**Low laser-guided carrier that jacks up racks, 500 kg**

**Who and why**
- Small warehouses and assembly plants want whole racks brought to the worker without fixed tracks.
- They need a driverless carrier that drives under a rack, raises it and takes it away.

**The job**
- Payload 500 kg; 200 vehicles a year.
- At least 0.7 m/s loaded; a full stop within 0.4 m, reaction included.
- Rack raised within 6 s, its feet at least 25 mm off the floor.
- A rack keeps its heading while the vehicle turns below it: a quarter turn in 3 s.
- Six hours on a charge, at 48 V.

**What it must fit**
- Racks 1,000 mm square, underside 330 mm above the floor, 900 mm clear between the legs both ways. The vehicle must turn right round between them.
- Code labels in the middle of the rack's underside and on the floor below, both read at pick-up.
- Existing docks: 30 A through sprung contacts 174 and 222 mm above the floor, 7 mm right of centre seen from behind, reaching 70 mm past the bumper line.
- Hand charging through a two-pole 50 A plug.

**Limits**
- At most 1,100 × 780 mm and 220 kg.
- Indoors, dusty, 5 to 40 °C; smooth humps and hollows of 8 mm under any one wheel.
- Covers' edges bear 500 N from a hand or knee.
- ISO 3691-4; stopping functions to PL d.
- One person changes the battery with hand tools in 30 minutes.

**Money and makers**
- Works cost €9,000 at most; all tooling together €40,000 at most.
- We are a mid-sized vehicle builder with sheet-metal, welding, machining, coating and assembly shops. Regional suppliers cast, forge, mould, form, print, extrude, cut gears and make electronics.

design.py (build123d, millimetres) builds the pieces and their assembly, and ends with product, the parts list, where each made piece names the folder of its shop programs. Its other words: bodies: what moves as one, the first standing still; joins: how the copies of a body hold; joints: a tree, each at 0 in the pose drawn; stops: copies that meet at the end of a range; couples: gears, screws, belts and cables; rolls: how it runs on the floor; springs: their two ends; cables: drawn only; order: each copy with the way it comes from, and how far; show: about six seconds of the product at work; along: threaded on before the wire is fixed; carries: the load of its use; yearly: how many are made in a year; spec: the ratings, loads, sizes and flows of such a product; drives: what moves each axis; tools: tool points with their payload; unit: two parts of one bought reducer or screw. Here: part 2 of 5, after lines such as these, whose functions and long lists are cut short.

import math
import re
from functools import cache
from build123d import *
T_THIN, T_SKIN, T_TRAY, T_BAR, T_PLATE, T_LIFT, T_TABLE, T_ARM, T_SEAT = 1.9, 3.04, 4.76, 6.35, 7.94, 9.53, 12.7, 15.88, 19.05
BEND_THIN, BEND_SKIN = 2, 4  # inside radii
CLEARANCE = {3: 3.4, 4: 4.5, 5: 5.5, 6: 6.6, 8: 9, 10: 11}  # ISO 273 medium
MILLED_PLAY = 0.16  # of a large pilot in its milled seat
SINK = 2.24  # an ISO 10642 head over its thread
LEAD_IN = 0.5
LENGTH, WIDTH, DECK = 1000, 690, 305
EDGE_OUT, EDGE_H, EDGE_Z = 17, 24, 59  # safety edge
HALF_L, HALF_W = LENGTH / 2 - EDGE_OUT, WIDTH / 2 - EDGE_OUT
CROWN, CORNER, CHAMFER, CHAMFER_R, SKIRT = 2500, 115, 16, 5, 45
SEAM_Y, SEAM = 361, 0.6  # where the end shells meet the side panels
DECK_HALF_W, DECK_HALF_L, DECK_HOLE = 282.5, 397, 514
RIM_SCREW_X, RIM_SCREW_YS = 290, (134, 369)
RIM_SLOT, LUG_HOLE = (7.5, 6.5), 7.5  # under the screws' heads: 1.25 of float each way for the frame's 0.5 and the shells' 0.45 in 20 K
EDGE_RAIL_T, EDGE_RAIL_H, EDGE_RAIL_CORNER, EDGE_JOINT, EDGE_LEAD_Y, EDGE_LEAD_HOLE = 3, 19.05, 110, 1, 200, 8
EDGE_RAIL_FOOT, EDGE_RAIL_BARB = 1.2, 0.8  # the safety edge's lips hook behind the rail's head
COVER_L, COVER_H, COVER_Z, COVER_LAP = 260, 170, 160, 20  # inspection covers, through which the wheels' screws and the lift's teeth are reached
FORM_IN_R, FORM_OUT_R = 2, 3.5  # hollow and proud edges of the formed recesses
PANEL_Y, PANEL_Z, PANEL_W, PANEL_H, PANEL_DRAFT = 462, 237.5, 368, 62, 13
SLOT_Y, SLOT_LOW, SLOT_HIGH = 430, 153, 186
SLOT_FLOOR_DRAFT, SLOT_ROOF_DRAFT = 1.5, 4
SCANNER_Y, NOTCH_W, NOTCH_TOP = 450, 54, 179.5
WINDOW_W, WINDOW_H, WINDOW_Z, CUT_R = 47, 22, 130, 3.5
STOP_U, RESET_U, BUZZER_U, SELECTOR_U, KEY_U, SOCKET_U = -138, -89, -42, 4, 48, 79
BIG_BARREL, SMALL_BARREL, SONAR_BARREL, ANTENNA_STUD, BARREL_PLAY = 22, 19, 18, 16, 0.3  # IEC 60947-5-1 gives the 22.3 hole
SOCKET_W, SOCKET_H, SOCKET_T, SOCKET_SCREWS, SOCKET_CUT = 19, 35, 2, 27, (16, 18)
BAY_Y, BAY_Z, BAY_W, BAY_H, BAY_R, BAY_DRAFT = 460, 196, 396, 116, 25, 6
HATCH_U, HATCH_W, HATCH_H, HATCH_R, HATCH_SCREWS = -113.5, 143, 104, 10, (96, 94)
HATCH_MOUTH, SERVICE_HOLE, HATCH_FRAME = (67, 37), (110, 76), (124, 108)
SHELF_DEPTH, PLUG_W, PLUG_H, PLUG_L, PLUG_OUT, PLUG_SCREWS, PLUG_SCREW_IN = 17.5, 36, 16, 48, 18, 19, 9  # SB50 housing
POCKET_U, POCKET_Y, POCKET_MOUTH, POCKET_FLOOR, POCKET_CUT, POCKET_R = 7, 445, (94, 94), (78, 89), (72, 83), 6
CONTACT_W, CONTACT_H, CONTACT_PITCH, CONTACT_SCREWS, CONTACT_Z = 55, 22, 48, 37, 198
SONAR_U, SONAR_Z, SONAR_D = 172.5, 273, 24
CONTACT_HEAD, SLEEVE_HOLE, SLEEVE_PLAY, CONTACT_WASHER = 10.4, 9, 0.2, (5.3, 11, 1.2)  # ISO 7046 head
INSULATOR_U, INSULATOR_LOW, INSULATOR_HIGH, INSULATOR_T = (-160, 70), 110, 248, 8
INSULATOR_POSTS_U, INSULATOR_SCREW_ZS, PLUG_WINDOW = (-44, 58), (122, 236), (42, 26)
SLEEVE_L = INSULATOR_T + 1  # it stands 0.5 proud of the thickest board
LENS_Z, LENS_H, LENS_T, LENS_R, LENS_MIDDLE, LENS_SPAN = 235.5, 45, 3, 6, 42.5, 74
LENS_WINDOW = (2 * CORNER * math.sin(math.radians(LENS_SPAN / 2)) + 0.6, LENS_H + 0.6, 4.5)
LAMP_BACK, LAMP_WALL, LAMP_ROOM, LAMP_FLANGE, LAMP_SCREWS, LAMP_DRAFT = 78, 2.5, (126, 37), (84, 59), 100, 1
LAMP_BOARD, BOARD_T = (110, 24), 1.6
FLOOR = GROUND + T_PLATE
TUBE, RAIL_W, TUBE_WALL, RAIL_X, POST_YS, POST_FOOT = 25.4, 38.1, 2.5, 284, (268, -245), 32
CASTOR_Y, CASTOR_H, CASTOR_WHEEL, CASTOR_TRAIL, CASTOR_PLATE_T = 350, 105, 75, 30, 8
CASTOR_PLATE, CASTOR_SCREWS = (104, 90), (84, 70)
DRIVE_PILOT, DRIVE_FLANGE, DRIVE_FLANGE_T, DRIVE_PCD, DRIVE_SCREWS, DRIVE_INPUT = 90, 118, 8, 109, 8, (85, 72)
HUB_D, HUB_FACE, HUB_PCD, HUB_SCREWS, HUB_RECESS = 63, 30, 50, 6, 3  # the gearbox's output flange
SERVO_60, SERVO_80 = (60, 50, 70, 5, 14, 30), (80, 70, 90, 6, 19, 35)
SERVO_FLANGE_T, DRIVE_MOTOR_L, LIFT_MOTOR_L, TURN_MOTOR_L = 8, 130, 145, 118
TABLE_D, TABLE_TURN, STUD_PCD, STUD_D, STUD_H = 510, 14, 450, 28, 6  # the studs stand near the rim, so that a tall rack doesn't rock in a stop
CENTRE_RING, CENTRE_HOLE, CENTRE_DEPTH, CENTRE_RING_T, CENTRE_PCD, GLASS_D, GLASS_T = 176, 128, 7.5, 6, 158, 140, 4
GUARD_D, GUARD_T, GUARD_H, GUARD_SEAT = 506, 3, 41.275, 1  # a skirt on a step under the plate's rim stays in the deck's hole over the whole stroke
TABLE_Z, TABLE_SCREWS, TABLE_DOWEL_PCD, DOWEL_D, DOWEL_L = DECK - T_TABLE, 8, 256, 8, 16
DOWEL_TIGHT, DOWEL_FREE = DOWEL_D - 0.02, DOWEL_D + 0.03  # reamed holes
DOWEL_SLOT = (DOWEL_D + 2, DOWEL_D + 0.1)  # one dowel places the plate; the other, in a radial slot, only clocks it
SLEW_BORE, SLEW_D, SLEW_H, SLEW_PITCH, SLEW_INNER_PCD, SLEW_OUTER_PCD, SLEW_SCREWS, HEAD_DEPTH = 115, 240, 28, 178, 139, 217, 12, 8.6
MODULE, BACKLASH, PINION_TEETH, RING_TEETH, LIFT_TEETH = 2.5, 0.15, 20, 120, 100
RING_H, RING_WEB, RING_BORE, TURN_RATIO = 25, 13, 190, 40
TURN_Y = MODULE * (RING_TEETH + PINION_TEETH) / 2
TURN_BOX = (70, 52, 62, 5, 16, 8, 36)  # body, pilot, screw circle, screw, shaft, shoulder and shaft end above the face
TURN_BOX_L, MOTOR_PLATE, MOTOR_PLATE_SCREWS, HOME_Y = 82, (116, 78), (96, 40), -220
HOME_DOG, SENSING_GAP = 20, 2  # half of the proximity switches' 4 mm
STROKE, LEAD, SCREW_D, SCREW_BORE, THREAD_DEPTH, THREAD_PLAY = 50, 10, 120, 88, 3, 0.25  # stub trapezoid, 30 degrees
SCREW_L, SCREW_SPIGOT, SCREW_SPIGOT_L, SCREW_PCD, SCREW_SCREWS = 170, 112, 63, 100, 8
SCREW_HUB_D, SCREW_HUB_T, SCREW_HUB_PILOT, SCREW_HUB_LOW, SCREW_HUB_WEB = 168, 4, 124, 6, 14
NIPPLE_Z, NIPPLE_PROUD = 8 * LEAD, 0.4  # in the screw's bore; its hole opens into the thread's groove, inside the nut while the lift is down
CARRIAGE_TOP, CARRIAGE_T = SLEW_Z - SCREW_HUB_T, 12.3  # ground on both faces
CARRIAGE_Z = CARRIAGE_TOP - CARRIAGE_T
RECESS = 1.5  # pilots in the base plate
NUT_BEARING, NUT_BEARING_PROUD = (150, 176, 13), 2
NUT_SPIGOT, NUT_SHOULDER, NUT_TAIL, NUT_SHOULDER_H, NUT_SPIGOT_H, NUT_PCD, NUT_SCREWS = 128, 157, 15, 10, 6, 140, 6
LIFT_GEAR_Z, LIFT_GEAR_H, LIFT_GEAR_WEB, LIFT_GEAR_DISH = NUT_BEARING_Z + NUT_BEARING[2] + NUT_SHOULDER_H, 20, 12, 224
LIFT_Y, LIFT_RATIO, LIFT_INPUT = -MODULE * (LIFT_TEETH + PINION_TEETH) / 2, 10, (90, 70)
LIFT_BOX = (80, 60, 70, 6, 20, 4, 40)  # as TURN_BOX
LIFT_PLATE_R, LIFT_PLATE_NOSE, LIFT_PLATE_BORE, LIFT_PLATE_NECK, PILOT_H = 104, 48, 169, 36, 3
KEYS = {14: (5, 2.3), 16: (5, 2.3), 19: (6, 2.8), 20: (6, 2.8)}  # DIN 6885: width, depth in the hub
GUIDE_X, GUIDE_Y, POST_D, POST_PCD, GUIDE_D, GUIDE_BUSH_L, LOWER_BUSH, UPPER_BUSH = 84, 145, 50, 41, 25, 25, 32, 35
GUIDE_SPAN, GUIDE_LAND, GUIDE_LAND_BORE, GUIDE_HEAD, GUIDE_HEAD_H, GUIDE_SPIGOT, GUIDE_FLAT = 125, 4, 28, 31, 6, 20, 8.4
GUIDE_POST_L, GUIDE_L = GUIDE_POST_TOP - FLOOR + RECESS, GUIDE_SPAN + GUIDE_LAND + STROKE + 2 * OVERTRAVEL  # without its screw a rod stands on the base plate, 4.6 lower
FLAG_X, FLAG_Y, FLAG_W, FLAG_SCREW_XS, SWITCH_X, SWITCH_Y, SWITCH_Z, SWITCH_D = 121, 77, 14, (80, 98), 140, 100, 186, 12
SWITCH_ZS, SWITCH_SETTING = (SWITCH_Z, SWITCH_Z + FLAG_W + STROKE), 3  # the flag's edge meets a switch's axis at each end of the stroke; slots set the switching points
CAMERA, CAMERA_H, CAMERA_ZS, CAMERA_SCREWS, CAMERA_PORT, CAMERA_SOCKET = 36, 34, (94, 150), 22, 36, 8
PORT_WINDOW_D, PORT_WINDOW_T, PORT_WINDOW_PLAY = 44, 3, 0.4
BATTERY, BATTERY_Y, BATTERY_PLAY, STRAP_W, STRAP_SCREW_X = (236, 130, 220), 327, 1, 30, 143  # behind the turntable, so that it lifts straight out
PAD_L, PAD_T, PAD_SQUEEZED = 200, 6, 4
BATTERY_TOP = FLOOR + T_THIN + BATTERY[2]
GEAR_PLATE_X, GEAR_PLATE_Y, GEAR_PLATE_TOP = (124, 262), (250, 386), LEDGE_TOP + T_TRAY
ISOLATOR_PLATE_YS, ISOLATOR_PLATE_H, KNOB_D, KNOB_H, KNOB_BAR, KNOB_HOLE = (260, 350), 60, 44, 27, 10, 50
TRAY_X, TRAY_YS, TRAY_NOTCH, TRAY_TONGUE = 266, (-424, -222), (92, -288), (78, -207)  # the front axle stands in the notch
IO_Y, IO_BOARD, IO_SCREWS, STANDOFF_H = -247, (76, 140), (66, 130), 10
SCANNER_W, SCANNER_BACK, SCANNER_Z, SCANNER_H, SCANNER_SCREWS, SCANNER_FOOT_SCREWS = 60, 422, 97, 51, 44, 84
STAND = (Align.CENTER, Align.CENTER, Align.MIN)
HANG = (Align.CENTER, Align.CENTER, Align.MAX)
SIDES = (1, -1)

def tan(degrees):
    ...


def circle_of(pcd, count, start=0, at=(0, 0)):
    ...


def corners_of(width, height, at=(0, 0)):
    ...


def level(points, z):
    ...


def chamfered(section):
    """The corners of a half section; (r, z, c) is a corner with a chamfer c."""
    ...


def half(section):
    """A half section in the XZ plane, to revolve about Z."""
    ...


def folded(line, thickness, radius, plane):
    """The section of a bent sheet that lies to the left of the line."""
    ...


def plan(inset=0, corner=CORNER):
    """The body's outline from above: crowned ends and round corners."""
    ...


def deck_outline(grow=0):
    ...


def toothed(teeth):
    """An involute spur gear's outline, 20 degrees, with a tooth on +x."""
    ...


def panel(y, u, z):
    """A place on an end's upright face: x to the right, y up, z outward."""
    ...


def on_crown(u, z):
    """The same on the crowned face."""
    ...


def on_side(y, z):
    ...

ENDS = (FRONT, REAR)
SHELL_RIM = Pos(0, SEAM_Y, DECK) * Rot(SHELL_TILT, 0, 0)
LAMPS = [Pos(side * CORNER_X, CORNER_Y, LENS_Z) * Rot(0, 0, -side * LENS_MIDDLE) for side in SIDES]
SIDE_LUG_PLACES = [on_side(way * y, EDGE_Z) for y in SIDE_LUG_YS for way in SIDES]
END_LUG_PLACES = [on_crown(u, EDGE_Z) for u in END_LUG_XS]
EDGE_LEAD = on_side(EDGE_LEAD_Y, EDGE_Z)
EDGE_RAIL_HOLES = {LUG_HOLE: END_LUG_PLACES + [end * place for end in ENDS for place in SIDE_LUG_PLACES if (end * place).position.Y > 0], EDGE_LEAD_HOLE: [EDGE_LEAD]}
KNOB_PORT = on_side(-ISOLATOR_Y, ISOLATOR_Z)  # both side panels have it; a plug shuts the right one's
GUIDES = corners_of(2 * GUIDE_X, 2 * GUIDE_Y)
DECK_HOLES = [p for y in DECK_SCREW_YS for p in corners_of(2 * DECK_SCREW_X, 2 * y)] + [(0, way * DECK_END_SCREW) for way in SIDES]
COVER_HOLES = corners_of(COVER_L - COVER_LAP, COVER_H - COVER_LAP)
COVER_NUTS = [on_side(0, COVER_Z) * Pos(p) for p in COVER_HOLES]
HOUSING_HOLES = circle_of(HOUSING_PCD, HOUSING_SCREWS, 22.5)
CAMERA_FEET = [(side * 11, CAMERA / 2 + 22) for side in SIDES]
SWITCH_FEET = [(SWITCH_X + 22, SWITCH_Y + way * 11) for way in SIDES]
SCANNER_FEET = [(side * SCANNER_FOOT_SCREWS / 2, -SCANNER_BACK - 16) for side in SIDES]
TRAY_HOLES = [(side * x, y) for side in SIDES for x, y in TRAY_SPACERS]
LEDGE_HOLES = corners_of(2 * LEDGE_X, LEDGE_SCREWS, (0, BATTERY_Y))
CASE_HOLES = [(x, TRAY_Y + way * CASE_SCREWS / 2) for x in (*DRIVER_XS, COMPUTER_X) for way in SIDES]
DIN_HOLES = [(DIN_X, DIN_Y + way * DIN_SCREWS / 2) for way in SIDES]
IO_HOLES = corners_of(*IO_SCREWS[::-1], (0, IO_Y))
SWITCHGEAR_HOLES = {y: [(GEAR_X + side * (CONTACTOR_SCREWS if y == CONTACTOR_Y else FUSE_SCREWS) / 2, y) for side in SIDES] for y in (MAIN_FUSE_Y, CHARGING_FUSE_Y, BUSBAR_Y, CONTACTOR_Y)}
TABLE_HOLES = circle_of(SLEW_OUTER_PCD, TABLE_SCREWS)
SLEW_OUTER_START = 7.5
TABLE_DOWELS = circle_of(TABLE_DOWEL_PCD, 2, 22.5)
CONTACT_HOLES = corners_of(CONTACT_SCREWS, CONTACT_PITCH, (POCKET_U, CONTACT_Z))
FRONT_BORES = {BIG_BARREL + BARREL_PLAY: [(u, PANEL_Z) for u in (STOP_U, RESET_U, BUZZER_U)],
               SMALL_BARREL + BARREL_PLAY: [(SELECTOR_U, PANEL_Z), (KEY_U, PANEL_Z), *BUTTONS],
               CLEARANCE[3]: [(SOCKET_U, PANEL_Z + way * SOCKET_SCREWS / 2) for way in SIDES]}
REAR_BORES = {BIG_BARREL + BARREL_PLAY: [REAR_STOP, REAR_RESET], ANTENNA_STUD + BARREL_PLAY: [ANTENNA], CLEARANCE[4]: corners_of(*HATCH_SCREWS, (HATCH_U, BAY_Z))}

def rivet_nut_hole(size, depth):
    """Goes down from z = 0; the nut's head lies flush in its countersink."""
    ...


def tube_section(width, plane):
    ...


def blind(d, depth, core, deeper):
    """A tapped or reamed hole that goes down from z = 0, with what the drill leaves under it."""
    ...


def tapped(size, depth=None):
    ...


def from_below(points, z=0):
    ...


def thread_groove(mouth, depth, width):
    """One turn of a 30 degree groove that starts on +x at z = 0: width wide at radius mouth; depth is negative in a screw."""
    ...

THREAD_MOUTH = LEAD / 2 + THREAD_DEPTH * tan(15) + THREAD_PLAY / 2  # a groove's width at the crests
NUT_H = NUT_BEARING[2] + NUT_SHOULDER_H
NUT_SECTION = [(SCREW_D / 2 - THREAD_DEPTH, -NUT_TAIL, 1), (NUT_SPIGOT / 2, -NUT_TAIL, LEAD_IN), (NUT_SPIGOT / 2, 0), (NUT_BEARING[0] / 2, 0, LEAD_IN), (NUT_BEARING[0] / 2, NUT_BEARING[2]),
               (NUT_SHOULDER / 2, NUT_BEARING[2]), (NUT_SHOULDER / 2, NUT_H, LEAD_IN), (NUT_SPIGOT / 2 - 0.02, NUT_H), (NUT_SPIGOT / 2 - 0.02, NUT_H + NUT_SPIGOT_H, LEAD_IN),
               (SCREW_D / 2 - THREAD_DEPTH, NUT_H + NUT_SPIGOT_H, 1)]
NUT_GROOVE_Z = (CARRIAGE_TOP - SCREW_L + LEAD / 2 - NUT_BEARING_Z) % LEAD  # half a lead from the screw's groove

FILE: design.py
def make_lift_nut():
    groove = thread_groove(SCREW_D / 2 - THREAD_DEPTH, THREAD_DEPTH + THREAD_PLAY, THREAD_MOUTH)
    with BuildPart() as nut:
        revolve(half(NUT_SECTION), Axis.Z)
        for turn in range(-3, 4):
            add(Pos(0, 0, NUT_GROOVE_Z + turn * LEAD) * groove, mode=Mode.SUBTRACT)
        with Locations(level(circle_of(NUT_PCD, NUT_SCREWS), NUT_H)):
            add(tapped(6), mode=Mode.SUBTRACT)
        with Locations(from_below(circle_of(NUT_PCD, NUT_SCREWS, 30))):
            add(tapped(5), mode=Mode.SUBTRACT)
    return nut.part


SCREW_SECTION = [(SCREW_BORE / 2, 0, 1), (SCREW_D / 2, 0, THREAD_DEPTH + 1), (SCREW_D / 2, SCREW_L - SCREW_SPIGOT_L, THREAD_DEPTH), (SCREW_SPIGOT / 2 - 0.02, SCREW_L - SCREW_SPIGOT_L),
                 (SCREW_SPIGOT / 2 - 0.02, SCREW_L, LEAD_IN), (SCREW_BORE / 2, SCREW_L, LEAD_IN)]


def make_hollow_screw():
    groove = thread_groove(SCREW_D / 2, -THREAD_DEPTH - THREAD_PLAY, THREAD_MOUTH)
    with BuildPart() as screw:
        revolve(half(SCREW_SECTION), Axis.Z)
        for turn in range(-1, SCREW_L // LEAD):
            add(Pos(0, 0, turn * LEAD) * groove, mode=Mode.SUBTRACT)
        with Locations(level(circle_of(SCREW_PCD, SCREW_SCREWS, 22.5), SCREW_L)):
            add(tapped(6), mode=Mode.SUBTRACT)
        with Locations(Pos(0, 0, NIPPLE_Z) * Rot(0, 90, 0)):
            Cylinder(3, SCREW_D, align=STAND, mode=Mode.SUBTRACT)  # M6 for the grease nipple
    return screw.part


def make_port_window():
    """It keeps the floor's dust from the lower camera and the thread."""
    with BuildPart() as window:
        Cylinder(PORT_WINDOW_D / 2, PORT_WINDOW_T, align=STAND)
    return window.part


def make_retaining_ring():
    with BuildPart() as ring:
        with BuildSketch():
            Circle(NUT_SHOULDER / 2)
            Circle(NUT_SPIGOT / 2 + 0.2, mode=Mode.SUBTRACT)
            with Locations(circle_of(NUT_PCD, NUT_SCREWS, 30)):
                Circle(CLEARANCE[5] / 2, mode=Mode.SUBTRACT)
        extrude(amount=T_SKIN)
    return ring.part


def belt(big, small, y):
    """Two circles, at the origin and at y on the Y axis, and what lies between them."""
    rise = (big - small) / y
    run = math.sqrt(1 - rise ** 2)
    with BuildSketch() as outline:
        with BuildLine():
            ThreePointArc((big * run, big * rise), (0, -math.copysign(big, y)), (-big * run, big * rise))
            ThreePointArc((small * run, y + small * rise), (0, y + math.copysign(small, y)), (-small * run, y + small * rise))
            for side in SIDES:
                Line((side * big * run, big * rise), (side * small * run, y + small * rise))
        make_face()
    return outline.sketch


LIFT_BOX_HOLES = circle_of(LIFT_BOX[2], 4, 45, (0, LIFT_Y))


def make_lift_plate():
    with BuildPart() as plate:
        extrude(belt(LIFT_PLATE_R, LIFT_PLATE_NOSE, LIFT_Y), T_LIFT, dir=(0, 0, 1))
        Hole(LIFT_PLATE_BORE / 2)
        Cylinder((NUT_BEARING[1] + MILLED_PLAY) / 2, NUT_BEARING_PROUD, align=STAND, mode=Mode.SUBTRACT)  # centres on the bearing and clamps it
        with Locations((0, LIFT_Y)):
            Hole(LIFT_PLATE_NECK / 2)
            Cylinder(LIFT_BOX[1] / 2 + 0.02, PILOT_H + 0.3, align=STAND, mode=Mode.SUBTRACT)
        with Locations(level(HOUSING_HOLES + LIFT_BOX_HOLES, T_LIFT)):
            CounterSinkHole(CLEARANCE[6] / 2, SINK * 3, counter_sink_angle=90)
    return plate.part


def tip_radius(teeth):
    return MODULE * (teeth + 2) / 2


LIFT_GEAR_SECTION = [(NUT_SPIGOT / 2, 0, LEAD_IN), (tip_radius(LIFT_TEETH), 0), (tip_radius(LIFT_TEETH), LIFT_GEAR_H), (LIFT_GEAR_DISH / 2, LIFT_GEAR_H, LEAD_IN),
                     (LIFT_GEAR_DISH / 2, LIFT_GEAR_WEB, 2), (NUT_SPIGOT / 2, LIFT_GEAR_WEB)]


def make_lift_gear():
    with BuildPart() as gear:
        extrude(toothed(LIFT_TEETH), LIFT_GEAR_H, dir=(0, 0, 1))
        revolve(half([(0, 0), *chamfered(LIFT_GEAR_SECTION)[1::-1], *chamfered(LIFT_GEAR_SECTION)[:3:-1], (0, LIFT_GEAR_H)]), Axis.Z, mode=Mode.SUBTRACT)
        with Locations(circle_of(NUT_PCD, NUT_SCREWS)):
            Hole(CLEARANCE[6] / 2)
    return gear.part


PINION_HUB, PINION_OVER, PINION_WELL = 32, 0.3, 22
LIFT_PINION, TURN_PINION = (7, 36.3), (10, 35.5)  # the hub's length and the whole length


def pinion_section(box, hub_l, length):
    """Where the teeth reach beyond the shaft's end, its washer and screw lie in a well."""
    bore, seat, tip = box[4] / 2 + 0.01, box[6] - box[5] + PINION_OVER, tip_radius(PINION_TEETH)
    well = [(PINION_WELL / 2, length), (PINION_WELL / 2, seat)] if length > seat + 1 else []
    return [(bore, 0, LEAD_IN), (PINION_HUB / 2, 0, LEAD_IN), (PINION_HUB / 2, hub_l), (tip, hub_l), (tip, length), *well, (bore, seat)]


def pinion(box, hub_l, length):
    section, (key, depth) = pinion_section(box, hub_l, length), KEYS[box[4]]
    bore, seat = section[-1]
    with BuildPart() as wheel:
        revolve(half([*section[:3], (bore, hub_l)]), Axis.Z)
        extrude(Pos(0, 0, hub_l) * toothed(PINION_TEETH), length - hub_l, dir=(0, 0, 1))
        Hole(bore)
        with Locations((0, 0, seat)):
            Cylinder(PINION_WELL / 2, length, align=STAND, mode=Mode.SUBTRACT)
        Box(box[4] / 2 + depth, key, 2 * box[6], align=(Align.MIN, Align.CENTER, Align.MIN), mode=Mode.SUBTRACT)  # DIN 6885 keyway
    return wheel.part


def make_lift_pinion():
    return pinion(LIFT_BOX, *LIFT_PINION)


def make_turn_pinion():
    return pinion(TURN_BOX, *TURN_PINION)


SCREW_HUB_SECTION = [(SCREW_BORE / 2, 0), (SCREW_SPIGOT / 2, 0), (SCREW_SPIGOT / 2, -SCREW_HUB_LOW, LEAD_IN), ((SCREW_HUB_PILOT - MILLED_PLAY) / 2, -SCREW_HUB_LOW, LEAD_IN), ((SCREW_HUB_PILOT - MILLED_PLAY) / 2, 0),
                     (SCREW_HUB_D / 2, 0), (SCREW_HUB_D / 2, SCREW_HUB_T), (SLEW_BORE / 2 - 0.015, SCREW_HUB_T), (SLEW_BORE / 2 - 0.015, SCREW_HUB_WEB, LEAD_IN), (SCREW_BORE / 2, SCREW_HUB_WEB, LEAD_IN)]


def make_screw_hub():
    with BuildPart() as hub:
        revolve(half(SCREW_HUB_SECTION), Axis.Z)
        with Locations(circle_of(SCREW_PCD, SCREW_SCREWS, 22.5)):
            Hole(CLEARANCE[6] / 2)
        with Locations(circle_of(SLEW_INNER_PCD, SLEW_SCREWS)):
            Hole(CLEARANCE[8] / 2)
    return hub.part


UPPER_BUSH_Z, LOWER_BUSH_Z = GUIDE_POST_L - GUIDE_BUSH_L, GUIDE_POST_L - GUIDE_SPAN  # the lower bush passes the upper one's seat, so that both are bored from one end
GUIDE_POST_SECTION = [(LOWER_BUSH / 2, 0, LEAD_IN), (POST_D / 2, 0, LEAD_IN), (POST_D / 2, GUIDE_POST_L, LEAD_IN), (UPPER_BUSH / 2, GUIDE_POST_L, LEAD_IN), (UPPER_BUSH / 2, UPPER_BUSH_Z),
                      (LOWER_BUSH / 2 + LEAD_IN, UPPER_BUSH_Z), (LOWER_BUSH / 2 + LEAD_IN, LOWER_BUSH_Z + GUIDE_BUSH_L + 1), (LOWER_BUSH / 2, LOWER_BUSH_Z + GUIDE_BUSH_L), (LOWER_BUSH / 2, LOWER_BUSH_Z),
                      (GUIDE_LAND_BORE / 2, LOWER_BUSH_Z), (GUIDE_LAND_BORE / 2, LOWER_BUSH_Z - GUIDE_LAND), (LOWER_BUSH / 2, LOWER_BUSH_Z - GUIDE_LAND)]  # the land is the upper stop


def make_guide_post():
    with BuildPart() as post:
        revolve(half(GUIDE_POST_SECTION), Axis.Z)
        with Locations(from_below(circle_of(POST_PCD, 4, 45))):
            add(tapped(5), mode=Mode.SUBTRACT)
    return post.part


GUIDE_PLAY, GUIDE_FLOAT, GUIDE_TOP = 0.08, 1.2, CARRIAGE_T - PINION_OVER  # each rod finds its place in the carriage before its screw is tightened
GUIDE_ROD_SECTION = [(0, -GUIDE_L - GUIDE_HEAD_H), (GUIDE_HEAD / 2, -GUIDE_L - GUIDE_HEAD_H, LEAD_IN), (GUIDE_HEAD / 2, -GUIDE_L), ((GUIDE_D - GUIDE_PLAY) / 2, -GUIDE_L),
                     ((GUIDE_D - GUIDE_PLAY) / 2, 0, LEAD_IN), ((GUIDE_SPIGOT - GUIDE_FLOAT) / 2, 0), ((GUIDE_SPIGOT - GUIDE_FLOAT) / 2, GUIDE_TOP, LEAD_IN), (0, GUIDE_TOP)]


def make_guide_rod():
    with BuildPart() as rod:
        revolve(half(GUIDE_ROD_SECTION), Axis.Z)
        with Locations((GUIDE_FLAT - GUIDE_FLOAT / 2, 0)):  # the carriage holds this flat while the screw is tightened
            Box(GUIDE_D, GUIDE_D, GUIDE_TOP, align=(Align.MIN, Align.CENTER, Align.MIN), mode=Mode.SUBTRACT)
        with Locations((0, 0, GUIDE_TOP)):
            add(tapped(10), mode=Mode.SUBTRACT)
    return rod.part


MOTOR_PLATE_HOLES = corners_of(*MOTOR_PLATE_SCREWS, (0, TURN_Y))
FLAG_HOLES = [(x, FLAG_Y) for x in FLAG_SCREW_XS]


def carriage_outline():
    x, y, back = GUIDE_X + 22, GUIDE_Y + 22, TURN_Y + MOTOR_PLATE[1] / 2 + 3
    side = [(18, HOME_Y - 16), (40, -y), (x, -y), (x, y), (MOTOR_PLATE[0] / 2 + 22, y), (MOTOR_PLATE[0] / 2, back)]
    with BuildSketch() as outline:
        Polygon(*side, *[(-a, b) for a, b in side[::-1]], align=None)
        fillet(outline.vertices(), 12)
        with Locations((0, TURN_Y)):
            Circle(TURN_BOX[0] / 2 + 2, mode=Mode.SUBTRACT)
            Rectangle(TURN_BOX[0] + 4, MOTOR_PLATE[1], align=(Align.CENTER, Align.MIN), mode=Mode.SUBTRACT)
        with Locations((0, -GUIDE_Y + 15)):
            SlotOverall(110, 44, mode=Mode.SUBTRACT)  # lightens it
        with Locations((0, HOME_Y)):
            Circle(SWITCH_D / 2 + 0.5, mode=Mode.SUBTRACT)
        with Locations(GUIDES):
            Circle(GUIDE_SPIGOT / 2, mode=Mode.SUBTRACT)
        with Locations([(gx + GUIDE_FLAT, gy) for gx, gy in GUIDES]):
            Rectangle(GUIDE_SPIGOT / 2 - GUIDE_FLAT + 1, GUIDE_SPIGOT, align=(Align.MIN, Align.CENTER))
    return outline.sketch


def make_carriage_plate():
    with BuildPart() as plate:
        extrude(carriage_outline(), CARRIAGE_T)
        for d, points in ((SCREW_HUB_PILOT, [(0, 0)]), (CLEARANCE[8], circle_of(SLEW_INNER_PCD, SLEW_SCREWS)), (6, MOTOR_PLATE_HOLES), (5, FLAG_HOLES)):
            with Locations(points):
                Hole(d / 2)
    return plate.part


def make_lift_flag():
    low = SWITCH_Z - CARRIAGE_Z
    with BuildPart() as flag:
        extrude(folded([(FLAG_X, low), (FLAG_X, 0), (FLAG_SCREW_XS[0] - 8, 0)], T_SKIN, BEND_SKIN, Plane.XZ), FLAG_W / 2, both=True)
        with Locations((FLAG_X, 0, low)):
            Box(T_SKIN, SWITCH_Y - FLAG_Y + 10, FLAG_W, align=(Align.MAX, Align.MIN, Align.MIN))
        with Locations([(x, 0) for x in FLAG_SCREW_XS]):
            Hole(CLEARANCE[5] / 2)
    return flag.part


def angle_bracket(width, height, foot, feet, holes):
    """An upright with its free face on y = 0 and its foot toward +y; holes are (x, z, diameter)."""
    with BuildPart() as bracket:
        extrude(folded([(0, height), (0, 0), (foot, 0)], T_SKIN, BEND_SKIN, Plane.YZ), width / 2, both=True)
        with Locations(feet):
            Hole(CLEARANCE[5] / 2)
        for x, z, d in holes:
            with Locations(Plane.XZ * Pos(x, z)):
                Hole(d / 2)
    return bracket.part


def make_switch_bracket():
    with BuildPart() as bracket:
        add(angle_bracket(40, SWITCH_ZS[1] - FLOOR + 14, 31, [(y - SWITCH_Y, x - SWITCH_X) for x, y in SWITCH_FEET], []))
        with BuildSketch(Plane.XZ):
            with Locations([(0, z - FLOOR) for z in SWITCH_ZS]):
                SlotCenterToCenter(2 * SWITCH_SETTING, SWITCH_D + 0.5, rotation=90)
        extrude(amount=-T_SKIN, mode=Mode.SUBTRACT)
    return bracket.part


def make_camera_bracket():
    holes = [(side * CAMERA_SCREWS / 2, z - FLOOR + RECESS, CLEARANCE[3]) for z in CAMERA_ZS for side in SIDES]
    return angle_bracket(CAMERA + 4, holes[-1][1] + 12, 31, [(x, y - CAMERA / 2) for x, y in CAMERA_FEET], holes)


# Turntable

def make_motor_plate():
    with BuildPart() as plate:
        with BuildSketch():
            RectangleRounded(*MOTOR_PLATE, 8)
            with Locations(corners_of(*MOTOR_PLATE_SCREWS)):
                SlotOverall(CLEARANCE[6] + 2, CLEARANCE[6], rotation=90, mode=Mode.SUBTRACT)  # sets the backlash
        extrude(amount=T_PLATE)
        Hole(TURN_BOX[1] / 2 + 0.015)
        with Locations(circle_of(TURN_BOX[2], 4, 45)):
            Hole(CLEARANCE[5] / 2)
    return plate.part


RING_TAPS = TABLE_HOLES + circle_of(SLEW_OUTER_PCD, SLEW_SCREWS, SLEW_OUTER_START)
DOWEL_IN = 10


def make_ring_gear():
    with BuildPart() as gear:
        extrude(toothed(RING_TEETH), RING_H, dir=(0, 0, -1))
        Hole(RING_BORE / 2)
        with Locations((0, 0, -RING_WEB)):
            Cylinder((SLEW_D + MILLED_PLAY) / 2, RING_H, align=HANG, mode=Mode.SUBTRACT)
        chamfer([e for e in gear.edges().group_by(Axis.Z)[0].filter_by(GeomType.CIRCLE) if abs(e.radius - SLEW_D / 2) < 1], LEAD_IN)
        with Locations(RING_TAPS):
            Hole(4)
        with Locations(TABLE_DOWELS):
            Hole(DOWEL_TIGHT / 2)
    return gear.part


TABLE_DOWEL_DEPTH, GUARD_SEAT_D = 7, GUARD_D - 2 * GUARD_T


def dowel_slot():
    x, y = TABLE_DOWELS[1]
    with BuildSketch() as slot:
        with Locations((x, y)):
            SlotOverall(*DOWEL_SLOT, rotation=math.degrees(math.atan2(y, x)))
    return slot.sketch


def make_turntable_plate():
    with BuildPart() as plate:
        Cylinder(TABLE_D / 2, T_TABLE, align=STAND)
        chamfer(plate.edges().group_by(Axis.Z)[-1], 1)
        add(ring(GUARD_SEAT_D, TABLE_D, GUARD_SEAT), mode=Mode.SUBTRACT)  # centres and rounds the guard
        with Locations((0, 0, T_TABLE)):
            CounterBoreHole(CENTRE_HOLE / 2, CENTRE_RING / 2, CENTRE_DEPTH)
            with Locations(TABLE_HOLES):
                CounterSinkHole(CLEARANCE[8] / 2, SINK * 4, counter_sink_angle=90)
        for size, points in ((6, circle_of(STUD_PCD, 4)), (4, circle_of(CENTRE_PCD, 4, 45))):
            with Locations(points):
                Hole(size / 2)
        with Locations(from_below(TABLE_DOWELS[:1])):
            add(blind(DOWEL_FREE, TABLE_DOWEL_DEPTH, DOWEL_D - 0.2, 1), mode=Mode.SUBTRACT)
        extrude(dowel_slot(), TABLE_DOWEL_DEPTH, mode=Mode.SUBTRACT)
    return plate.part


def make_turntable_guard():
    """A rolled hoop; its butt is welded and ground flush."""
    with BuildPart() as guard:
        Cylinder(GUARD_D / 2, GUARD_H)
        Hole(GUARD_SEAT_D / 2)
    return guard.part


def make_home_dog():
    with BuildPart() as dog:
        with BuildSketch():
            RectangleRounded(HOME_DOG, HOME_DOG, 2)
        extrude(amount=T_BAR)
    return dog.part


STUD_SECTION = [(CLEARANCE[6] / 2, 0), (STUD_D / 2, 0), (STUD_D / 2, STUD_H, 1), (SINK * 3, STUD_H), (CLEARANCE[6] / 2, STUD_H - SINK * 3 + CLEARANCE[6] / 2)]


def make_stud():
    with BuildPart() as stud:
        revolve(half(STUD_SECTION), Axis.Z)
    return stud.part


CENTRE_RING_SECTION = [(GLASS_D / 2 + 0.5, 0), (CENTRE_RING / 2 - 0.3, 0, LEAD_IN), (CENTRE_RING / 2 - 0.3, CENTRE_RING_T, LEAD_IN), (CENTRE_HOLE / 2, CENTRE_RING_T, LEAD_IN),
                       (CENTRE_HOLE / 2, GLASS_T), (GLASS_D / 2 + 0.5, GLASS_T)]


def make_centre_ring():
    with BuildPart() as ring:
        revolve(half(CENTRE_RING_SECTION), Axis.Z)
        with Locations(level(circle_of(CENTRE_PCD, 4, 45), CENTRE_RING_T)):
            CounterSinkHole(CLEARANCE[4] / 2, SINK * 2, counter_sink_angle=90)
    return ring.part


def make_centre_window():
    """Smoked; the upper camera reads through it."""
    with BuildPart() as window:
        Cylinder(GLASS_D / 2, GLASS_T, align=STAND)
    return window.part


# Shells and covers. Both end shells are drawn facing +y; inset gives the inner face.

def end_block(inset):
    with BuildPart() as block:
        extrude(plan(inset), DECK - inset)
        chamfer(block.edges().group_by(Axis.Z)[-1], CHAMFER - inset * (1 - tan(22.5)))
        fillet([e for group in block.edges().group_by(Axis.Z)[-3:] for e in group if e.bounding_box().size.Z < 0.01], CHAMFER_R - inset)
        split(bisect_by=Plane.XZ.offset(60 - SEAM_Y), keep=Keep.BOTTOM)
    return block.part


def mouths(part, y):
    """The sharp edges that recesses leave in the outer face, beyond y."""
    faces = part.faces()
    sharp = lambda e, pair: pair[0].normal_at(e @ 0.5).get_angle(pair[1].normal_at(e @ 0.5)) > 20
    near = [e for e in part.edges() if SKIRT < e.center().Z < DECK - CHAMFER - CHAMFER_R and e.center().Y > y]
    return [e for e in near if len(pair := [f for f in faces if e in f.edges()]) == 2 and sharp(e, pair)]


def floor_at(part, y):
    return part.faces().filter_by(Axis.Y).sort_by(lambda f: abs(f.center().Y - y))[0]


@cache
def front_form(inset=0):
    grow, run = inset * tan(45 - PANEL_DRAFT / 2), HALF_L - SLOT_Y + inset
    with BuildPart() as form:
        add(end_block(inset))
        with BuildSketch(Plane(panel(PANEL_Y - inset, 0, PANEL_Z))):
            SlotOverall(PANEL_W + 2 * grow, PANEL_H + 2 * grow)
        extrude(amount=30, taper=-PANEL_DRAFT, mode=Mode.SUBTRACT)
        fillet(floor_at(form.part, PANEL_Y).edges(), FORM_IN_R + inset)
        with BuildSketch(Plane.YZ) as slot:  # the scanner looks out through it
            Polygon((SLOT_Y - inset, SLOT_LOW - inset + run * tan(SLOT_FLOOR_DRAFT)), (HALF_L + 5, SLOT_LOW - inset - 5 * tan(SLOT_FLOOR_DRAFT)),
                    (HALF_L + 5, SLOT_HIGH + inset + 5 * tan(SLOT_ROOF_DRAFT)), (SLOT_Y - inset, SLOT_HIGH + inset - run * tan(SLOT_ROOF_DRAFT)), align=None)
            fillet(slot.vertices().group_by(Axis.X)[0], FORM_IN_R + inset)
        extrude(amount=WIDTH, both=True, mode=Mode.SUBTRACT)
        fillet(mouths(form.part, SLOT_Y - 10), max(FORM_OUT_R - inset, FORM_IN_R))
    return form.part

@cache
def rear_form(inset=0):
    grow = inset * tan(45 - BAY_DRAFT / 2)
    with BuildPart() as form:
        add(end_block(inset))
        with BuildSketch(Plane(panel(BAY_Y - inset, 0, BAY_Z))):
            RectangleRounded(BAY_W + 2 * grow, BAY_H + 2 * grow, BAY_R + grow)
        extrude(amount=30, taper=-BAY_DRAFT, mode=Mode.SUBTRACT)
        fillet(floor_at(form.part, BAY_Y).edges(), FORM_IN_R + inset)
        fillet(mouths(form.part, BAY_Y), max(FORM_OUT_R - inset, FORM_IN_R))
        add(pocket_form(inset), mode=Mode.SUBTRACT)
        fillet(floor_at(form.part, POCKET_Y).edges(), FORM_IN_R + inset)
        fillet(floor_at(form.part, BAY_Y).inner_wires()[0].edges(), max(FORM_OUT_R - inset, FORM_IN_R))
    return form.part


def pocket_form(inset):
    """The pocket for the charging plates: four sloping walls with round corners."""
    depth = BAY_Y - POCKET_Y
    slopes = [math.degrees(math.atan2((mouth - floor) / 2, depth)) for mouth, floor in zip(POCKET_MOUTH, POCKET_FLOOR)]
    with BuildPart() as pocket:
        for rise in (0, depth + 0.5):
            with BuildSketch(Plane(panel(POCKET_Y - inset + rise, POCKET_U, BAY_Z))):
                Rectangle(*(floor + 2 * (inset * tan(45 - slope / 2) + rise * tan(slope)) for floor, slope in zip(POCKET_FLOOR, slopes)))
        loft(ruled=True)
        fillet([e for e in pocket.edges() if e.bounding_box().size.Y > 1], POCKET_R + inset)
    return pocket.part


def rim_slots(points):
    """They run across the vehicle, and lie in the deck's top face."""
    with BuildSketch(Plane.XY.offset(DECK)) as slots:
        with Locations(points):
            SlotOverall(*RIM_SLOT)
    return slots.sketch


SHELL_SLOTS = [(side * RIM_SCREW_X, RIM_SCREW_YS[1]) for side in SIDES]


def end_shell(form, y, bores, cut_outs):
    """A formed shell, trimmed, with its notch for the deck, its lamp windows and its holes; cut_outs are (y, u, z, width, height)."""
    with BuildPart() as shell:
        add(form(0))
        add(form(T_SKIN), mode=Mode.SUBTRACT)
        with Locations(SHELL_RIM * Pos(0, 0, SKIRT - DECK)):
            Box(WIDTH, HALF_W, DECK, align=(Align.CENTER, Align.MIN, Align.MIN), mode=Mode.INTERSECT)
        extrude(Pos(0, 0, DECK - 5) * deck_outline(SEAM), 10, mode=Mode.SUBTRACT)
        with BuildSketch([Plane(lamp * panel(CORNER * 0.7, 0, 0)) for lamp in LAMPS]):
            RectangleRounded(*LENS_WINDOW)
        extrude(amount=CORNER / 2, mode=Mode.SUBTRACT)
        for depth, u, z, width, height in cut_outs:
            with BuildSketch(Plane(panel(depth, u, z))):
                RectangleRounded(width, height, CUT_R)
            extrude(amount=5, both=True, mode=Mode.SUBTRACT)
        for d, points in bores.items():
            with Locations([panel(y, u, z) for u, z in points]):
                Hole(d / 2, 5)
        with Locations(END_LUG_PLACES):
            Hole(LUG_HOLE / 2, 5)
        extrude(rim_slots(SHELL_SLOTS), -5, mode=Mode.SUBTRACT)
    return shell.part


FRONT_CUTS = [(HALF_L, 0, WINDOW_Z, WINDOW_W, WINDOW_H), (PANEL_Y, SOCKET_U, PANEL_Z, *SOCKET_CUT)]
REAR_CUTS = [(BAY_Y, HATCH_U, BAY_Z, *SERVICE_HOLE), (POCKET_Y, POCKET_U, BAY_Z, *POCKET_CUT)]
NOTCH_LOW, NOTCH_R = 146, 5


def make_front_shell():
    with BuildPart() as shell:
        add(end_shell(front_form, PANEL_Y, FRONT_BORES, FRONT_CUTS))
        with BuildSketch(Plane(panel(SLOT_Y - 8, 0, (NOTCH_LOW + NOTCH_TOP) / 2))):  # the scanner's head stands in this notch
            RectangleRounded(NOTCH_W, NOTCH_TOP - NOTCH_LOW, NOTCH_R)
        extrude(amount=12, mode=Mode.SUBTRACT)
        with BuildSketch(Plane.XY.offset(NOTCH_LOW + 2)):
            with Locations((0, SCANNER_Y - 1)):
                Circle(NOTCH_W / 2)
                Rectangle(NOTCH_W, SCANNER_Y - SLOT_Y, align=(Align.CENTER, Align.MAX))
        extrude(amount=12, mode=Mode.SUBTRACT)
    return shell.part


def make_rear_shell():
    with BuildPart() as shell:
        add(end_shell(rear_form, BAY_Y, REAR_BORES, REAR_CUTS))
        with Locations([on_crown(side * SONAR_U, SONAR_Z) for side in SIDES]):
            Hole(SONAR_BARREL / 2 + 0.25, 5)
    return shell.part


def make_side_panel():
    line = [(HALF_W, SKIRT), (HALF_W, DECK - CHAMFER), (HALF_W - CHAMFER, DECK), (DECK_HALF_W + SEAM, DECK)]
    with BuildPart() as side:
        extrude(folded(line, T_SKIN, BEND_SKIN, Plane.XZ), HALF_L, both=True)
        with Locations([end * SHELL_RIM * Pos(0, -SEAM) for end in ENDS]):
            Box(WIDTH, LENGTH, LENGTH, align=(Align.CENTER, Align.MIN, Align.CENTER), mode=Mode.SUBTRACT)
        with BuildSketch(Plane(on_side(0, COVER_Z))):
            RectangleRounded(COVER_L - 2 * COVER_LAP, COVER_H - 2 * COVER_LAP, 10)
        extrude(amount=-5, mode=Mode.SUBTRACT)
        with Locations(COVER_NUTS):
            add(rivet_nut_hole(4, 5), mode=Mode.SUBTRACT)
        for d, places in ((LUG_HOLE, SIDE_LUG_PLACES), (EDGE_LEAD_HOLE, [EDGE_LEAD]), (KNOB_HOLE, [KNOB_PORT])):
            with Locations(places):
                Hole(d / 2, 5)
        extrude(rim_slots([(RIM_SCREW_X, way * RIM_SCREW_YS[0]) for way in SIDES]), -5, mode=Mode.SUBTRACT)
    return side.part


def pierced_plate(size, radius, thickness, holes, d, opening=None):
    with BuildPart() as plate:
        with BuildSketch():
            RectangleRounded(*size, radius)
            with Locations(holes):
                Circle(d / 2, mode=Mode.SUBTRACT)
            if opening:
                RectangleRounded(*opening, mode=Mode.SUBTRACT)
        extrude(amount=thickness)
    return plate.part


def make_inspection_cover():
    return pierced_plate((COVER_L, COVER_H), 10, T_THIN, COVER_HOLES, CLEARANCE[4])


def make_deck():
    with BuildPart() as deck:
        extrude(deck_outline(), T_SKIN)
        Hole(DECK_HOLE / 2)
        with Locations(level(DECK_HOLES, T_SKIN)):
            CounterSinkHole(CLEARANCE[4] / 2, SINK * 2, counter_sink_angle=90)
    return deck.part


EDGE_RAIL_STEPS = ((0, EDGE_RAIL_FOOT, EDGE_RAIL_H - 2 * EDGE_RAIL_BARB), (EDGE_RAIL_FOOT, EDGE_RAIL_T, EDGE_RAIL_H))


def make_edge_rail():
    with BuildPart() as rail:
        for inner, outer, height in EDGE_RAIL_STEPS:
            with BuildSketch():
                add(plan(-outer, EDGE_RAIL_CORNER))
                add(plan(-inner, EDGE_RAIL_CORNER), mode=Mode.SUBTRACT)
            extrude(amount=height / 2, both=True)
        split(bisect_by=Plane.XZ.offset(-EDGE_JOINT), keep=Keep.BOTTOM)
        for d, places in EDGE_RAIL_HOLES.items():
            with Locations([Pos(0, 0, -EDGE_Z) * place for place in places]):
                Hole(d / 2, 5)
    return rail.part


def make_lens():
    outer = CORNER - T_SKIN + LENS_T
    with BuildPart() as lens:
        with BuildSketch(Plane.XZ.rotated((0, 0, 90 - LENS_SPAN / 2))):
            with Locations((outer - LENS_T / 2, 0)):
                Rectangle(LENS_T, LENS_H)
        revolve(axis=Axis.Z, revolution_arc=LENS_SPAN)
        fillet([e for e in lens.edges() if e.length < LENS_T + 1], LENS_R)
    return lens.part


def lamp_room():
    """What the housing leaves free for the light."""
    with BuildPart() as room:
        with BuildSketch(Plane(panel(LAMP_BACK + LAMP_WALL, 0, 0))):
            RectangleRounded(*LAMP_ROOM, 3)
        extrude(amount=CORNER / 2, taper=-LAMP_DRAFT)
        with BuildSketch(Plane(panel(LAMP_BACK, 0, 0))):
            RectangleRounded(LAMP_SCREWS - 10, LAMP_BOARD[1] - 3, 2)
        extrude(amount=LAMP_WALL)
    return room.part


def make_lamp_housing():
    inner, bosses = CORNER - T_SKIN, [panel(LAMP_BACK, side * LAMP_SCREWS / 2, 0) for side in SIDES]
    with BuildPart() as housing:
        with BuildSketch(Plane(panel(LAMP_BACK, 0, 0))):
            RectangleRounded(LAMP_ROOM[0] + 2 * LAMP_WALL, LAMP_ROOM[1] + 2 * LAMP_WALL, 3 + LAMP_WALL)
        extrude(amount=CORNER / 2, taper=-LAMP_DRAFT)
        Cylinder(inner - 1, DECK, mode=Mode.INTERSECT)
        with BuildSketch(Plane.XZ.rotated((0, 0, 90 - LAMP_FLANGE[0] / 2))):  # bonded to the shell and the lens
            with Locations((inner - LAMP_WALL / 2, 0)):
                Rectangle(LAMP_WALL, LAMP_FLANGE[1])
        revolve(axis=Axis.Z, revolution_arc=LAMP_FLANGE[0])
        add(lamp_room(), mode=Mode.SUBTRACT)
        with Locations(bosses):
            Cone(3.4, 3.1, 10, align=STAND)
            Hole(1.15, 12)
    return housing.part


def make_lamp_board():
    return pierced_plate(LAMP_BOARD, 2, BOARD_T, [(side * LAMP_SCREWS / 2, 0) for side in SIDES], 3.2)


def make_hatch():
    return pierced_plate((HATCH_W, HATCH_H), HATCH_R, T_THIN, corners_of(*HATCH_SCREWS), CLEARANCE[4], (*HATCH_MOUTH, BEND_THIN))


def make_hatch_frame():
    return pierced_plate(HATCH_FRAME, 6, T_TRAY, corners_of(*HATCH_SCREWS), 4, (*SERVICE_HOLE, CUT_R))


def make_plug_shelf():
    x, y = HATCH_MOUTH[0] / 2, HATCH_MOUTH[1] / 2
    with BuildPart() as shelf:
        extrude(folded([(x, y), (x, -y), (-x, -y), (-x, y)], T_THIN, BEND_THIN, Plane.XY), SHELF_DEPTH, dir=(0, 0, -1))
        with Locations([Pos(side * PLUG_SCREWS / 2, 0, -PLUG_SCREW_IN) * Rot(-90, 0, 0) for side in SIDES]):
            Hole(CLEARANCE[3] / 2)
    return shelf.part


PLUG_Z = BAY_Z - HATCH_MOUTH[1] / 2 + PLUG_H / 2
INSULATOR_HOLES, SLEEVES = [(u, z) for u in INSULATOR_POSTS_U for z in INSULATOR_SCREW_ZS], CONTACT_HOLES[2:]


def insulator_outline():
    with BuildSketch() as outline:
        with Locations((sum(INSULATOR_U) / 2, (INSULATOR_LOW + INSULATOR_HIGH) / 2)):
            RectangleRounded(INSULATOR_U[1] - INSULATOR_U[0], INSULATOR_HIGH - INSULATOR_LOW, 6)
        with Locations((HATCH_U, PLUG_Z)):
            RectangleRounded(*PLUG_WINDOW, CUT_R, mode=Mode.SUBTRACT)
    return outline.sketch


def make_insulator_board():
    with BuildPart() as board:
        extrude(insulator_outline(), -INSULATOR_T)
        for d, points in ((CLEARANCE[5], CONTACT_HOLES[:2]), (SLEEVE_HOLE, SLEEVES)):
            with Locations(points):
                Hole(d / 2)
        with Locations(INSULATOR_HOLES):
            CounterSinkHole(CLEARANCE[5] / 2, SINK * 2.5, counter_sink_angle=90)
    return board.part


SLEEVE_SECTION = [(CLEARANCE[5] / 2, 0), ((SLEEVE_HOLE - SLEEVE_PLAY) / 2, 0, 0.3), ((SLEEVE_HOLE - SLEEVE_PLAY) / 2, SLEEVE_L), (CLEARANCE[5] / 2, SLEEVE_L)]


def make_contact_sleeve():
    """It takes the current and the screw's clamping force through the board, from plate to lug."""
    with BuildPart() as sleeve:
        revolve(half(SLEEVE_SECTION), Axis.Z)
    return sleeve.part


def make_charging_plate():
    with BuildPart() as plate:
        with BuildSketch():
            RectangleRounded(CONTACT_W, CONTACT_H, 3)
        extrude(amount=T_TRAY)
        with Locations([(side * CONTACT_SCREWS / 2, 0, T_TRAY) for side in SIDES]):
            CounterSinkHole(CLEARANCE[5] / 2, CONTACT_HEAD / 2, counter_sink_angle=90)
    return plate.part


INSULATOR_POST_L, INSULATOR_NUTS = INSULATOR_HIGH - FLOOR, [panel(TUBE / 2, 0, z - FLOOR) for z in INSULATOR_SCREW_ZS]


def make_insulator_post():
    """One on each side of the charging plates takes the dock's push."""
    with BuildPart() as post:
        extrude(tube_section(TUBE, Plane.XY), INSULATOR_POST_L)
        with Locations(INSULATOR_NUTS):
            add(rivet_nut_hole(5, TUBE / 2), mode=Mode.SUBTRACT)
    return post.part


def make_scanner_bracket():
    z = SCANNER_Z + SCANNER_H / 2 - FLOOR
    return angle_bracket(SCANNER_FOOT_SCREWS + 18, z + 18, 27, [(x, T_SKIN - SCANNER_BACK - y) for x, y in SCANNER_FEET], [(side * SCANNER_SCREWS / 2, z, CLEARANCE[3]) for side in SIDES])


def make_electronics_tray():
    nose, tail = TRAY_YS
    side = [TRAY_NOTCH, (TRAY_NOTCH[0], nose), (TRAY_X, nose), (TRAY_X, tail), (TRAY_TONGUE[0], tail), TRAY_TONGUE]
    with BuildPart() as tray:
        with BuildSketch() as outline:
            Polygon(*side, *[(-x, y) for x, y in side[::-1]], align=None)
            fillet(outline.vertices(), 6)
        extrude(amount=T_TRAY)
        for d, points in ((CLEARANCE[6], TRAY_HOLES), (4, CASE_HOLES + DIN_HOLES), (3, IO_HOLES)):
            with Locations(points):
                Hole(d / 2)
    return tray.part


def make_switchgear_plate():
    with BuildPart() as plate:
        with BuildSketch():
            with Locations((sum(GEAR_PLATE_X) / 2, sum(GEAR_PLATE_Y) / 2)):
                RectangleRounded(GEAR_PLATE_X[1] - GEAR_PLATE_X[0], GEAR_PLATE_Y[1] - GEAR_PLATE_Y[0], 6)
        extrude(amount=T_TRAY / 2, both=True)
        for d, points in ((CLEARANCE[6], LEDGE_HOLES[:2]), (4, sum(SWITCHGEAR_HOLES.values(), []) + [(STRAP_SCREW_X, BATTERY_Y + way * STRAP_W / 4) for way in SIDES])):
            with Locations(points):
                Hole(d / 2)
    return plate.part


STRAP_H, STRAP_HOLES = BATTERY_TOP + PAD_SQUEEZED - GEAR_PLATE_TOP, corners_of(2 * STRAP_SCREW_X, STRAP_W / 2)


def make_battery_strap():
    x, top, foot = (BATTERY[0] + BATTERY_PLAY) / 2, STRAP_H, STRAP_SCREW_X + 10
    with BuildPart() as strap:
        extrude(folded([(-foot, 0), (-x, 0), (-x, top), (x, top), (x, 0), (foot, 0)], T_THIN, BEND_THIN, Plane.XZ), STRAP_W / 2, both=True)
        with Locations(STRAP_HOLES):
            Hole(CLEARANCE[4] / 2)
    return strap.part


def make_io_board():
    return pierced_plate(IO_BOARD, 2, BOARD_T, corners_of(*IO_SCREWS), 3.2)


# Bought units

def ring(bore, outside, height):
    with BuildPart() as piece:
        Cylinder(outside / 2, height, align=STAND)
        Hole(bore / 2)
    return piece.part


def revolved(section):
    with BuildPart() as piece:
        revolve(half(section), Axis.Z)
    return piece.part


def motor_holes(servo):
    return circle_of(servo[2], 4, 45)


POWER_SOCKET, ENCODER_SOCKET = {SERVO_60: 44, SERVO_80: 56}, 14  # from the motor's tail


def servo_case(servo, length):
    """Flange face on z = 0, shaft toward +z, sockets toward +y."""
    size, pilot, _, screw, shaft, _ = servo
    with BuildPart() as case:
        with BuildSketch():
            RectangleRounded(size, size, 3)
        extrude(amount=-length)
        with Locations(level(motor_holes(servo), -SERVO_FLANGE_T)):
            Box(2.4 * screw + 2, 2.4 * screw + 2, length, align=HANG, mode=Mode.SUBTRACT)
        Cylinder(pilot / 2 - 0.01, PILOT_H, align=STAND)
        with Locations(motor_holes(servo)):
            Hole(CLEARANCE[screw] / 2)
        revolve(half(rotor_section(servo, length, 0.05)), Axis.Z, mode=Mode.SUBTRACT)
        for z, width in ((ENCODER_SOCKET - length, 16), (POWER_SOCKET[servo] - length, 22)):  # keyed sockets: encoder; phases and brake
            with Locations((0, size / 2, z)):
                Box(width, 12, 16, align=(Align.CENTER, Align.MIN, Align.CENTER))
            with Locations((0, size / 2 + 12, z)):
                Box(width - 4, 8, 12, mode=Mode.SUBTRACT)
    return case.part


def rotor_section(servo, length, play=0):
    shaft, rotor = servo[4] / 2 + play, servo[0] / 4 + 10 * play
    return [(0, 20 - length - play), (shaft, 20 - length - play), (shaft, -65 - play), (rotor, -65 - play), (rotor, -18 + play), (shaft, -18 + play), (shaft, servo[5], LEAD_IN), (0, servo[5])]


def servo_rotor(servo, length):
    key, depth = KEYS[servo[4]]
    with BuildPart() as rotor:
        revolve(half(rotor_section(servo, length)), Axis.Z)
        with Locations((0, 0, 8)):
            Box(servo[4] / 2 + depth - 0.3, key, servo[5] - 10, align=(Align.MIN, Align.CENTER, Align.MIN))
    return rotor.part


def input_section(servo, reach, play=0):
    """A gearbox's input shaft, from the motor's face at z = 0."""
    hub, end = servo[4] / 2 + 7 + 10 * play, servo[5] + 4 + play
    return [(0, 5 - play), (hub, 5 - play), (hub, end), (7 + play, end), (7 + play, end + 4 - 2 * play), (11 + play, end + 4 - 2 * play), (11 + play, end + 8), (7 + play, end + 8), (7 + play, reach + 20 * play), (0, reach + 20 * play)]


def gearbox_input(servo, reach):
    key, depth = KEYS[servo[4]]
    with BuildPart() as shaft:
        revolve(half(input_section(servo, reach)), Axis.Z)
        Cylinder(servo[4] / 2, servo[5] + 1, align=STAND, mode=Mode.SUBTRACT)
        Box(servo[4] / 2 + depth, key, servo[5] + 1, align=(Align.MIN, Align.CENTER, Align.MIN), mode=Mode.SUBTRACT)
    return shaft.part


def motor_seat(servo, reach):
    """The room that a gearbox has for its input shaft, the motor's pilot and its screws."""
    with BuildPart() as room:
        revolve(half(input_section(servo, reach, 0.05)), Axis.Z)
        Cylinder(servo[1] / 2, 5, align=STAND)
        with Locations(motor_holes(servo)):
            Cylinder(servo[3] / 2, 14, align=STAND)
    return room.part


DRIVE_MOTOR_AT = Pos(0, -DRIVE_INPUT[0], -DRIVE_INPUT[1]) * Rot(-90, 0, 0)
LIFT_MOTOR_AT = Pos(0, -LIFT_INPUT[0], -LIFT_INPUT[1]) * Rot(-90, 0, 0)
TURN_MOTOR_AT = Pos(0, 0, -TURN_BOX_L)
DRIVE_REACH, LIFT_REACH, TURN_REACH = DRIVE_INPUT[0] - 16, LIFT_INPUT[0] - 13.5, TURN_BOX_L - 30.2


def drive_output_section(play=0):
    return [(0, -85 - play), (15 + play, -85 - play), (15 + play, -30 - play), (28 + play, -30 - play), (28 + play, -14 + play), (15 + play, -14 + play), (15 + play, 8 - play),
            (HUB_D / 2 + play, 8 - play), (HUB_D / 2 + play, HUB_FACE, LEAD_IN), (0, HUB_FACE)]


def make_drive_gearbox():
    with BuildPart() as case:
        revolve(half([(0, -41), (DRIVE_PILOT / 2, -41, 2), (DRIVE_PILOT / 2, -DRIVE_FLANGE_T), (DRIVE_FLANGE / 2, -DRIVE_FLANGE_T, LEAD_IN), (DRIVE_FLANGE / 2, 0), (DRIVE_PILOT / 2, 0),
                      (DRIVE_PILOT / 2, HUB_FACE - 4, 1), (0, HUB_FACE - 4)]), Axis.Z)
        with Locations((0, 0, -DRIVE_INPUT[1])):
            Box(62, 62, 62)
        with Locations(DRIVE_MOTOR_AT):
            Box(SERVO_60[0], SERVO_60[0], 23, align=STAND)
            Cylinder(28, DRIVE_INPUT[0] - 20, align=STAND)
            add(motor_seat(SERVO_60, DRIVE_REACH), mode=Mode.SUBTRACT)
        revolve(half(drive_output_section(0.05)), Axis.Z, mode=Mode.SUBTRACT)
        with Locations(circle_of(DRIVE_PCD, DRIVE_SCREWS, 22.5)):
            Hole(2.5, DRIVE_FLANGE_T)
    return case.part


def make_drive_gearbox_output():
    with BuildPart() as output:
        revolve(half(drive_output_section()), Axis.Z)
        with Locations(level(circle_of(HUB_PCD, HUB_SCREWS), HUB_FACE)):
            Hole(3, 13)
    return output.part


def output_section(box, low, play=0):
    r = box[4] / 2 + 2.5 + play
    return [(0, -low - play), (r, -low - play), (r, -24 - play), (r + 6, -24 - play), (r + 6, -14 + play), (r, -14 + play), (r, box[5]), (box[4] / 2, box[5]), (box[4] / 2, box[6], LEAD_IN), (0, box[6])]


def keyed_output(box, low):
    key, depth = KEYS[box[4]]
    with BuildPart() as output:
        revolve(half(output_section(box, low)), Axis.Z)
        with Locations((0, 0, box[5] + 3)):
            Box(box[4] / 2 + depth - 0.3, key, box[6] - box[5] - 6, align=(Align.MIN, Align.CENTER, Align.MIN))
        with Locations((0, 0, box[6])):
            Hole(box[3] / 2, 14)
    return output.part


def shaft_gearbox(box, low, servo, motor_at, reach, angled):
    with BuildPart() as case:
        Cylinder(box[0] / 2, 58, align=HANG)
        Cylinder(box[1] / 2, PILOT_H, align=STAND)
        if angled:
            with Locations((0, 0, -LIFT_INPUT[1])):
                Box(76, 76, 76)
        with Locations(motor_at):
            Box(servo[0], servo[0], 24, align=STAND)
            Cylinder(servo[1] / 2, 56, align=STAND)
            add(motor_seat(servo, reach), mode=Mode.SUBTRACT)
        revolve(half(output_section(box, low, 0.05)), Axis.Z, mode=Mode.SUBTRACT)
        with Locations(circle_of(box[2], 4, 45)):
            Cylinder(box[3] / 2, 13, align=HANG, mode=Mode.SUBTRACT)
    return case.part


def make_castor_plate():
    with BuildPart() as plate:
        with BuildSketch(Plane.XY.offset(CASTOR_H)):
            RectangleRounded(*CASTOR_PLATE, 10)
            with Locations(corners_of(*CASTOR_SCREWS)):
                Circle(CLEARANCE[8] / 2, mode=Mode.SUBTRACT)
        extrude(amount=-CASTOR_PLATE_T)
        revolve(half([(0, 84), (16, 84), (16, 87), (10, 87), (10, 91), (33, 91), (33, CASTOR_H), (0, CASTOR_H)]), Axis.Z)  # race and king pin
    return plate.part


def make_castor_fork():
    with BuildPart() as fork:
        with BuildSketch(Plane.YZ):
            Polygon((-26, 79), (CASTOR_TRAIL - 12, CASTOR_WHEEL / 2 - 6), (CASTOR_TRAIL + 14, CASTOR_WHEEL / 2), (28, 79), align=None)
            with Locations((CASTOR_TRAIL, CASTOR_WHEEL / 2)):
                Circle(15)
                Circle(6.05, mode=Mode.SUBTRACT)
        extrude(amount=7.9, both=True)
        revolve(half([(0, 78), (33, 78, 2), (33, 90.97), (10.05, 90.97), (10.05, 87.05), (16.05, 87.05), (16.05, 83.9), (0, 83.9)]), Axis.Z)
    return fork.part


def make_castor_wheels():
    r = CASTOR_WHEEL / 2
    side = [(6, 8), (r, 8, 2), (r, 33, 2), (r - 10, 33), (r - 12, 30), (10, 30), (10, 33), (0, 33)]
    return revolved([*side, *[(a, -b, *c) for a, b, *c in side[::-1]]])


def slew_ring(edge, inner):
    r, h, mid = SLEW_PITCH / 2, 7.9, SLEW_H / 2
    gap = -0.25 if inner else 0.25
    vee = [(r + gap, mid - h), (r + h + (0 if inner else 0.05), mid), (r + gap, mid + h)]
    with BuildPart() as piece:
        revolve(half([(edge / 2, 0, 1), (r + gap, 0), *vee, (r + gap, SLEW_H), (edge / 2, SLEW_H, 1)]), Axis.Z)
        if inner:
            with Locations(circle_of(SLEW_INNER_PCD, SLEW_SCREWS)):
                Hole(4)
        else:
            with Locations(from_below(circle_of(SLEW_OUTER_PCD, SLEW_SCREWS, SLEW_OUTER_START))):
                CounterBoreHole(4.5, 7, HEAD_DEPTH)
    return piece.part


BALL_PCD, BALL_D, BALLS = sum(NUT_BEARING[:2]) / 2, 6.5, 46


def nut_bearing_ring(bore, outer):
    width = NUT_BEARING[2]
    with BuildPart() as piece:
        with BuildSketch(Plane.XZ):
            with Locations(((bore + outer) / 4, width / 2)):
                Rectangle((outer - bore) / 2, width)
            chamfer(vertices(), width * 0.04)
            with Locations((BALL_PCD / 2, width / 2)):
                Circle(BALL_D * 0.52, mode=Mode.SUBTRACT)
        revolve(axis=Axis.Z)
    return piece.part


def make_nut_bearing_balls():
    with BuildPart() as balls:
        with BuildSketch(Plane.XZ):  # the cage
            with Locations((BALL_PCD / 2, NUT_BEARING[2] / 2 + BALL_D * 0.2)):
                Rectangle(BALL_D * 0.35, BALL_D * 0.8)
        revolve(axis=Axis.Z)
        with Locations((0, 0, NUT_BEARING[2] / 2)):
            with PolarLocations(BALL_PCD / 2, BALLS):
                Sphere(BALL_D / 2)
    return balls.part
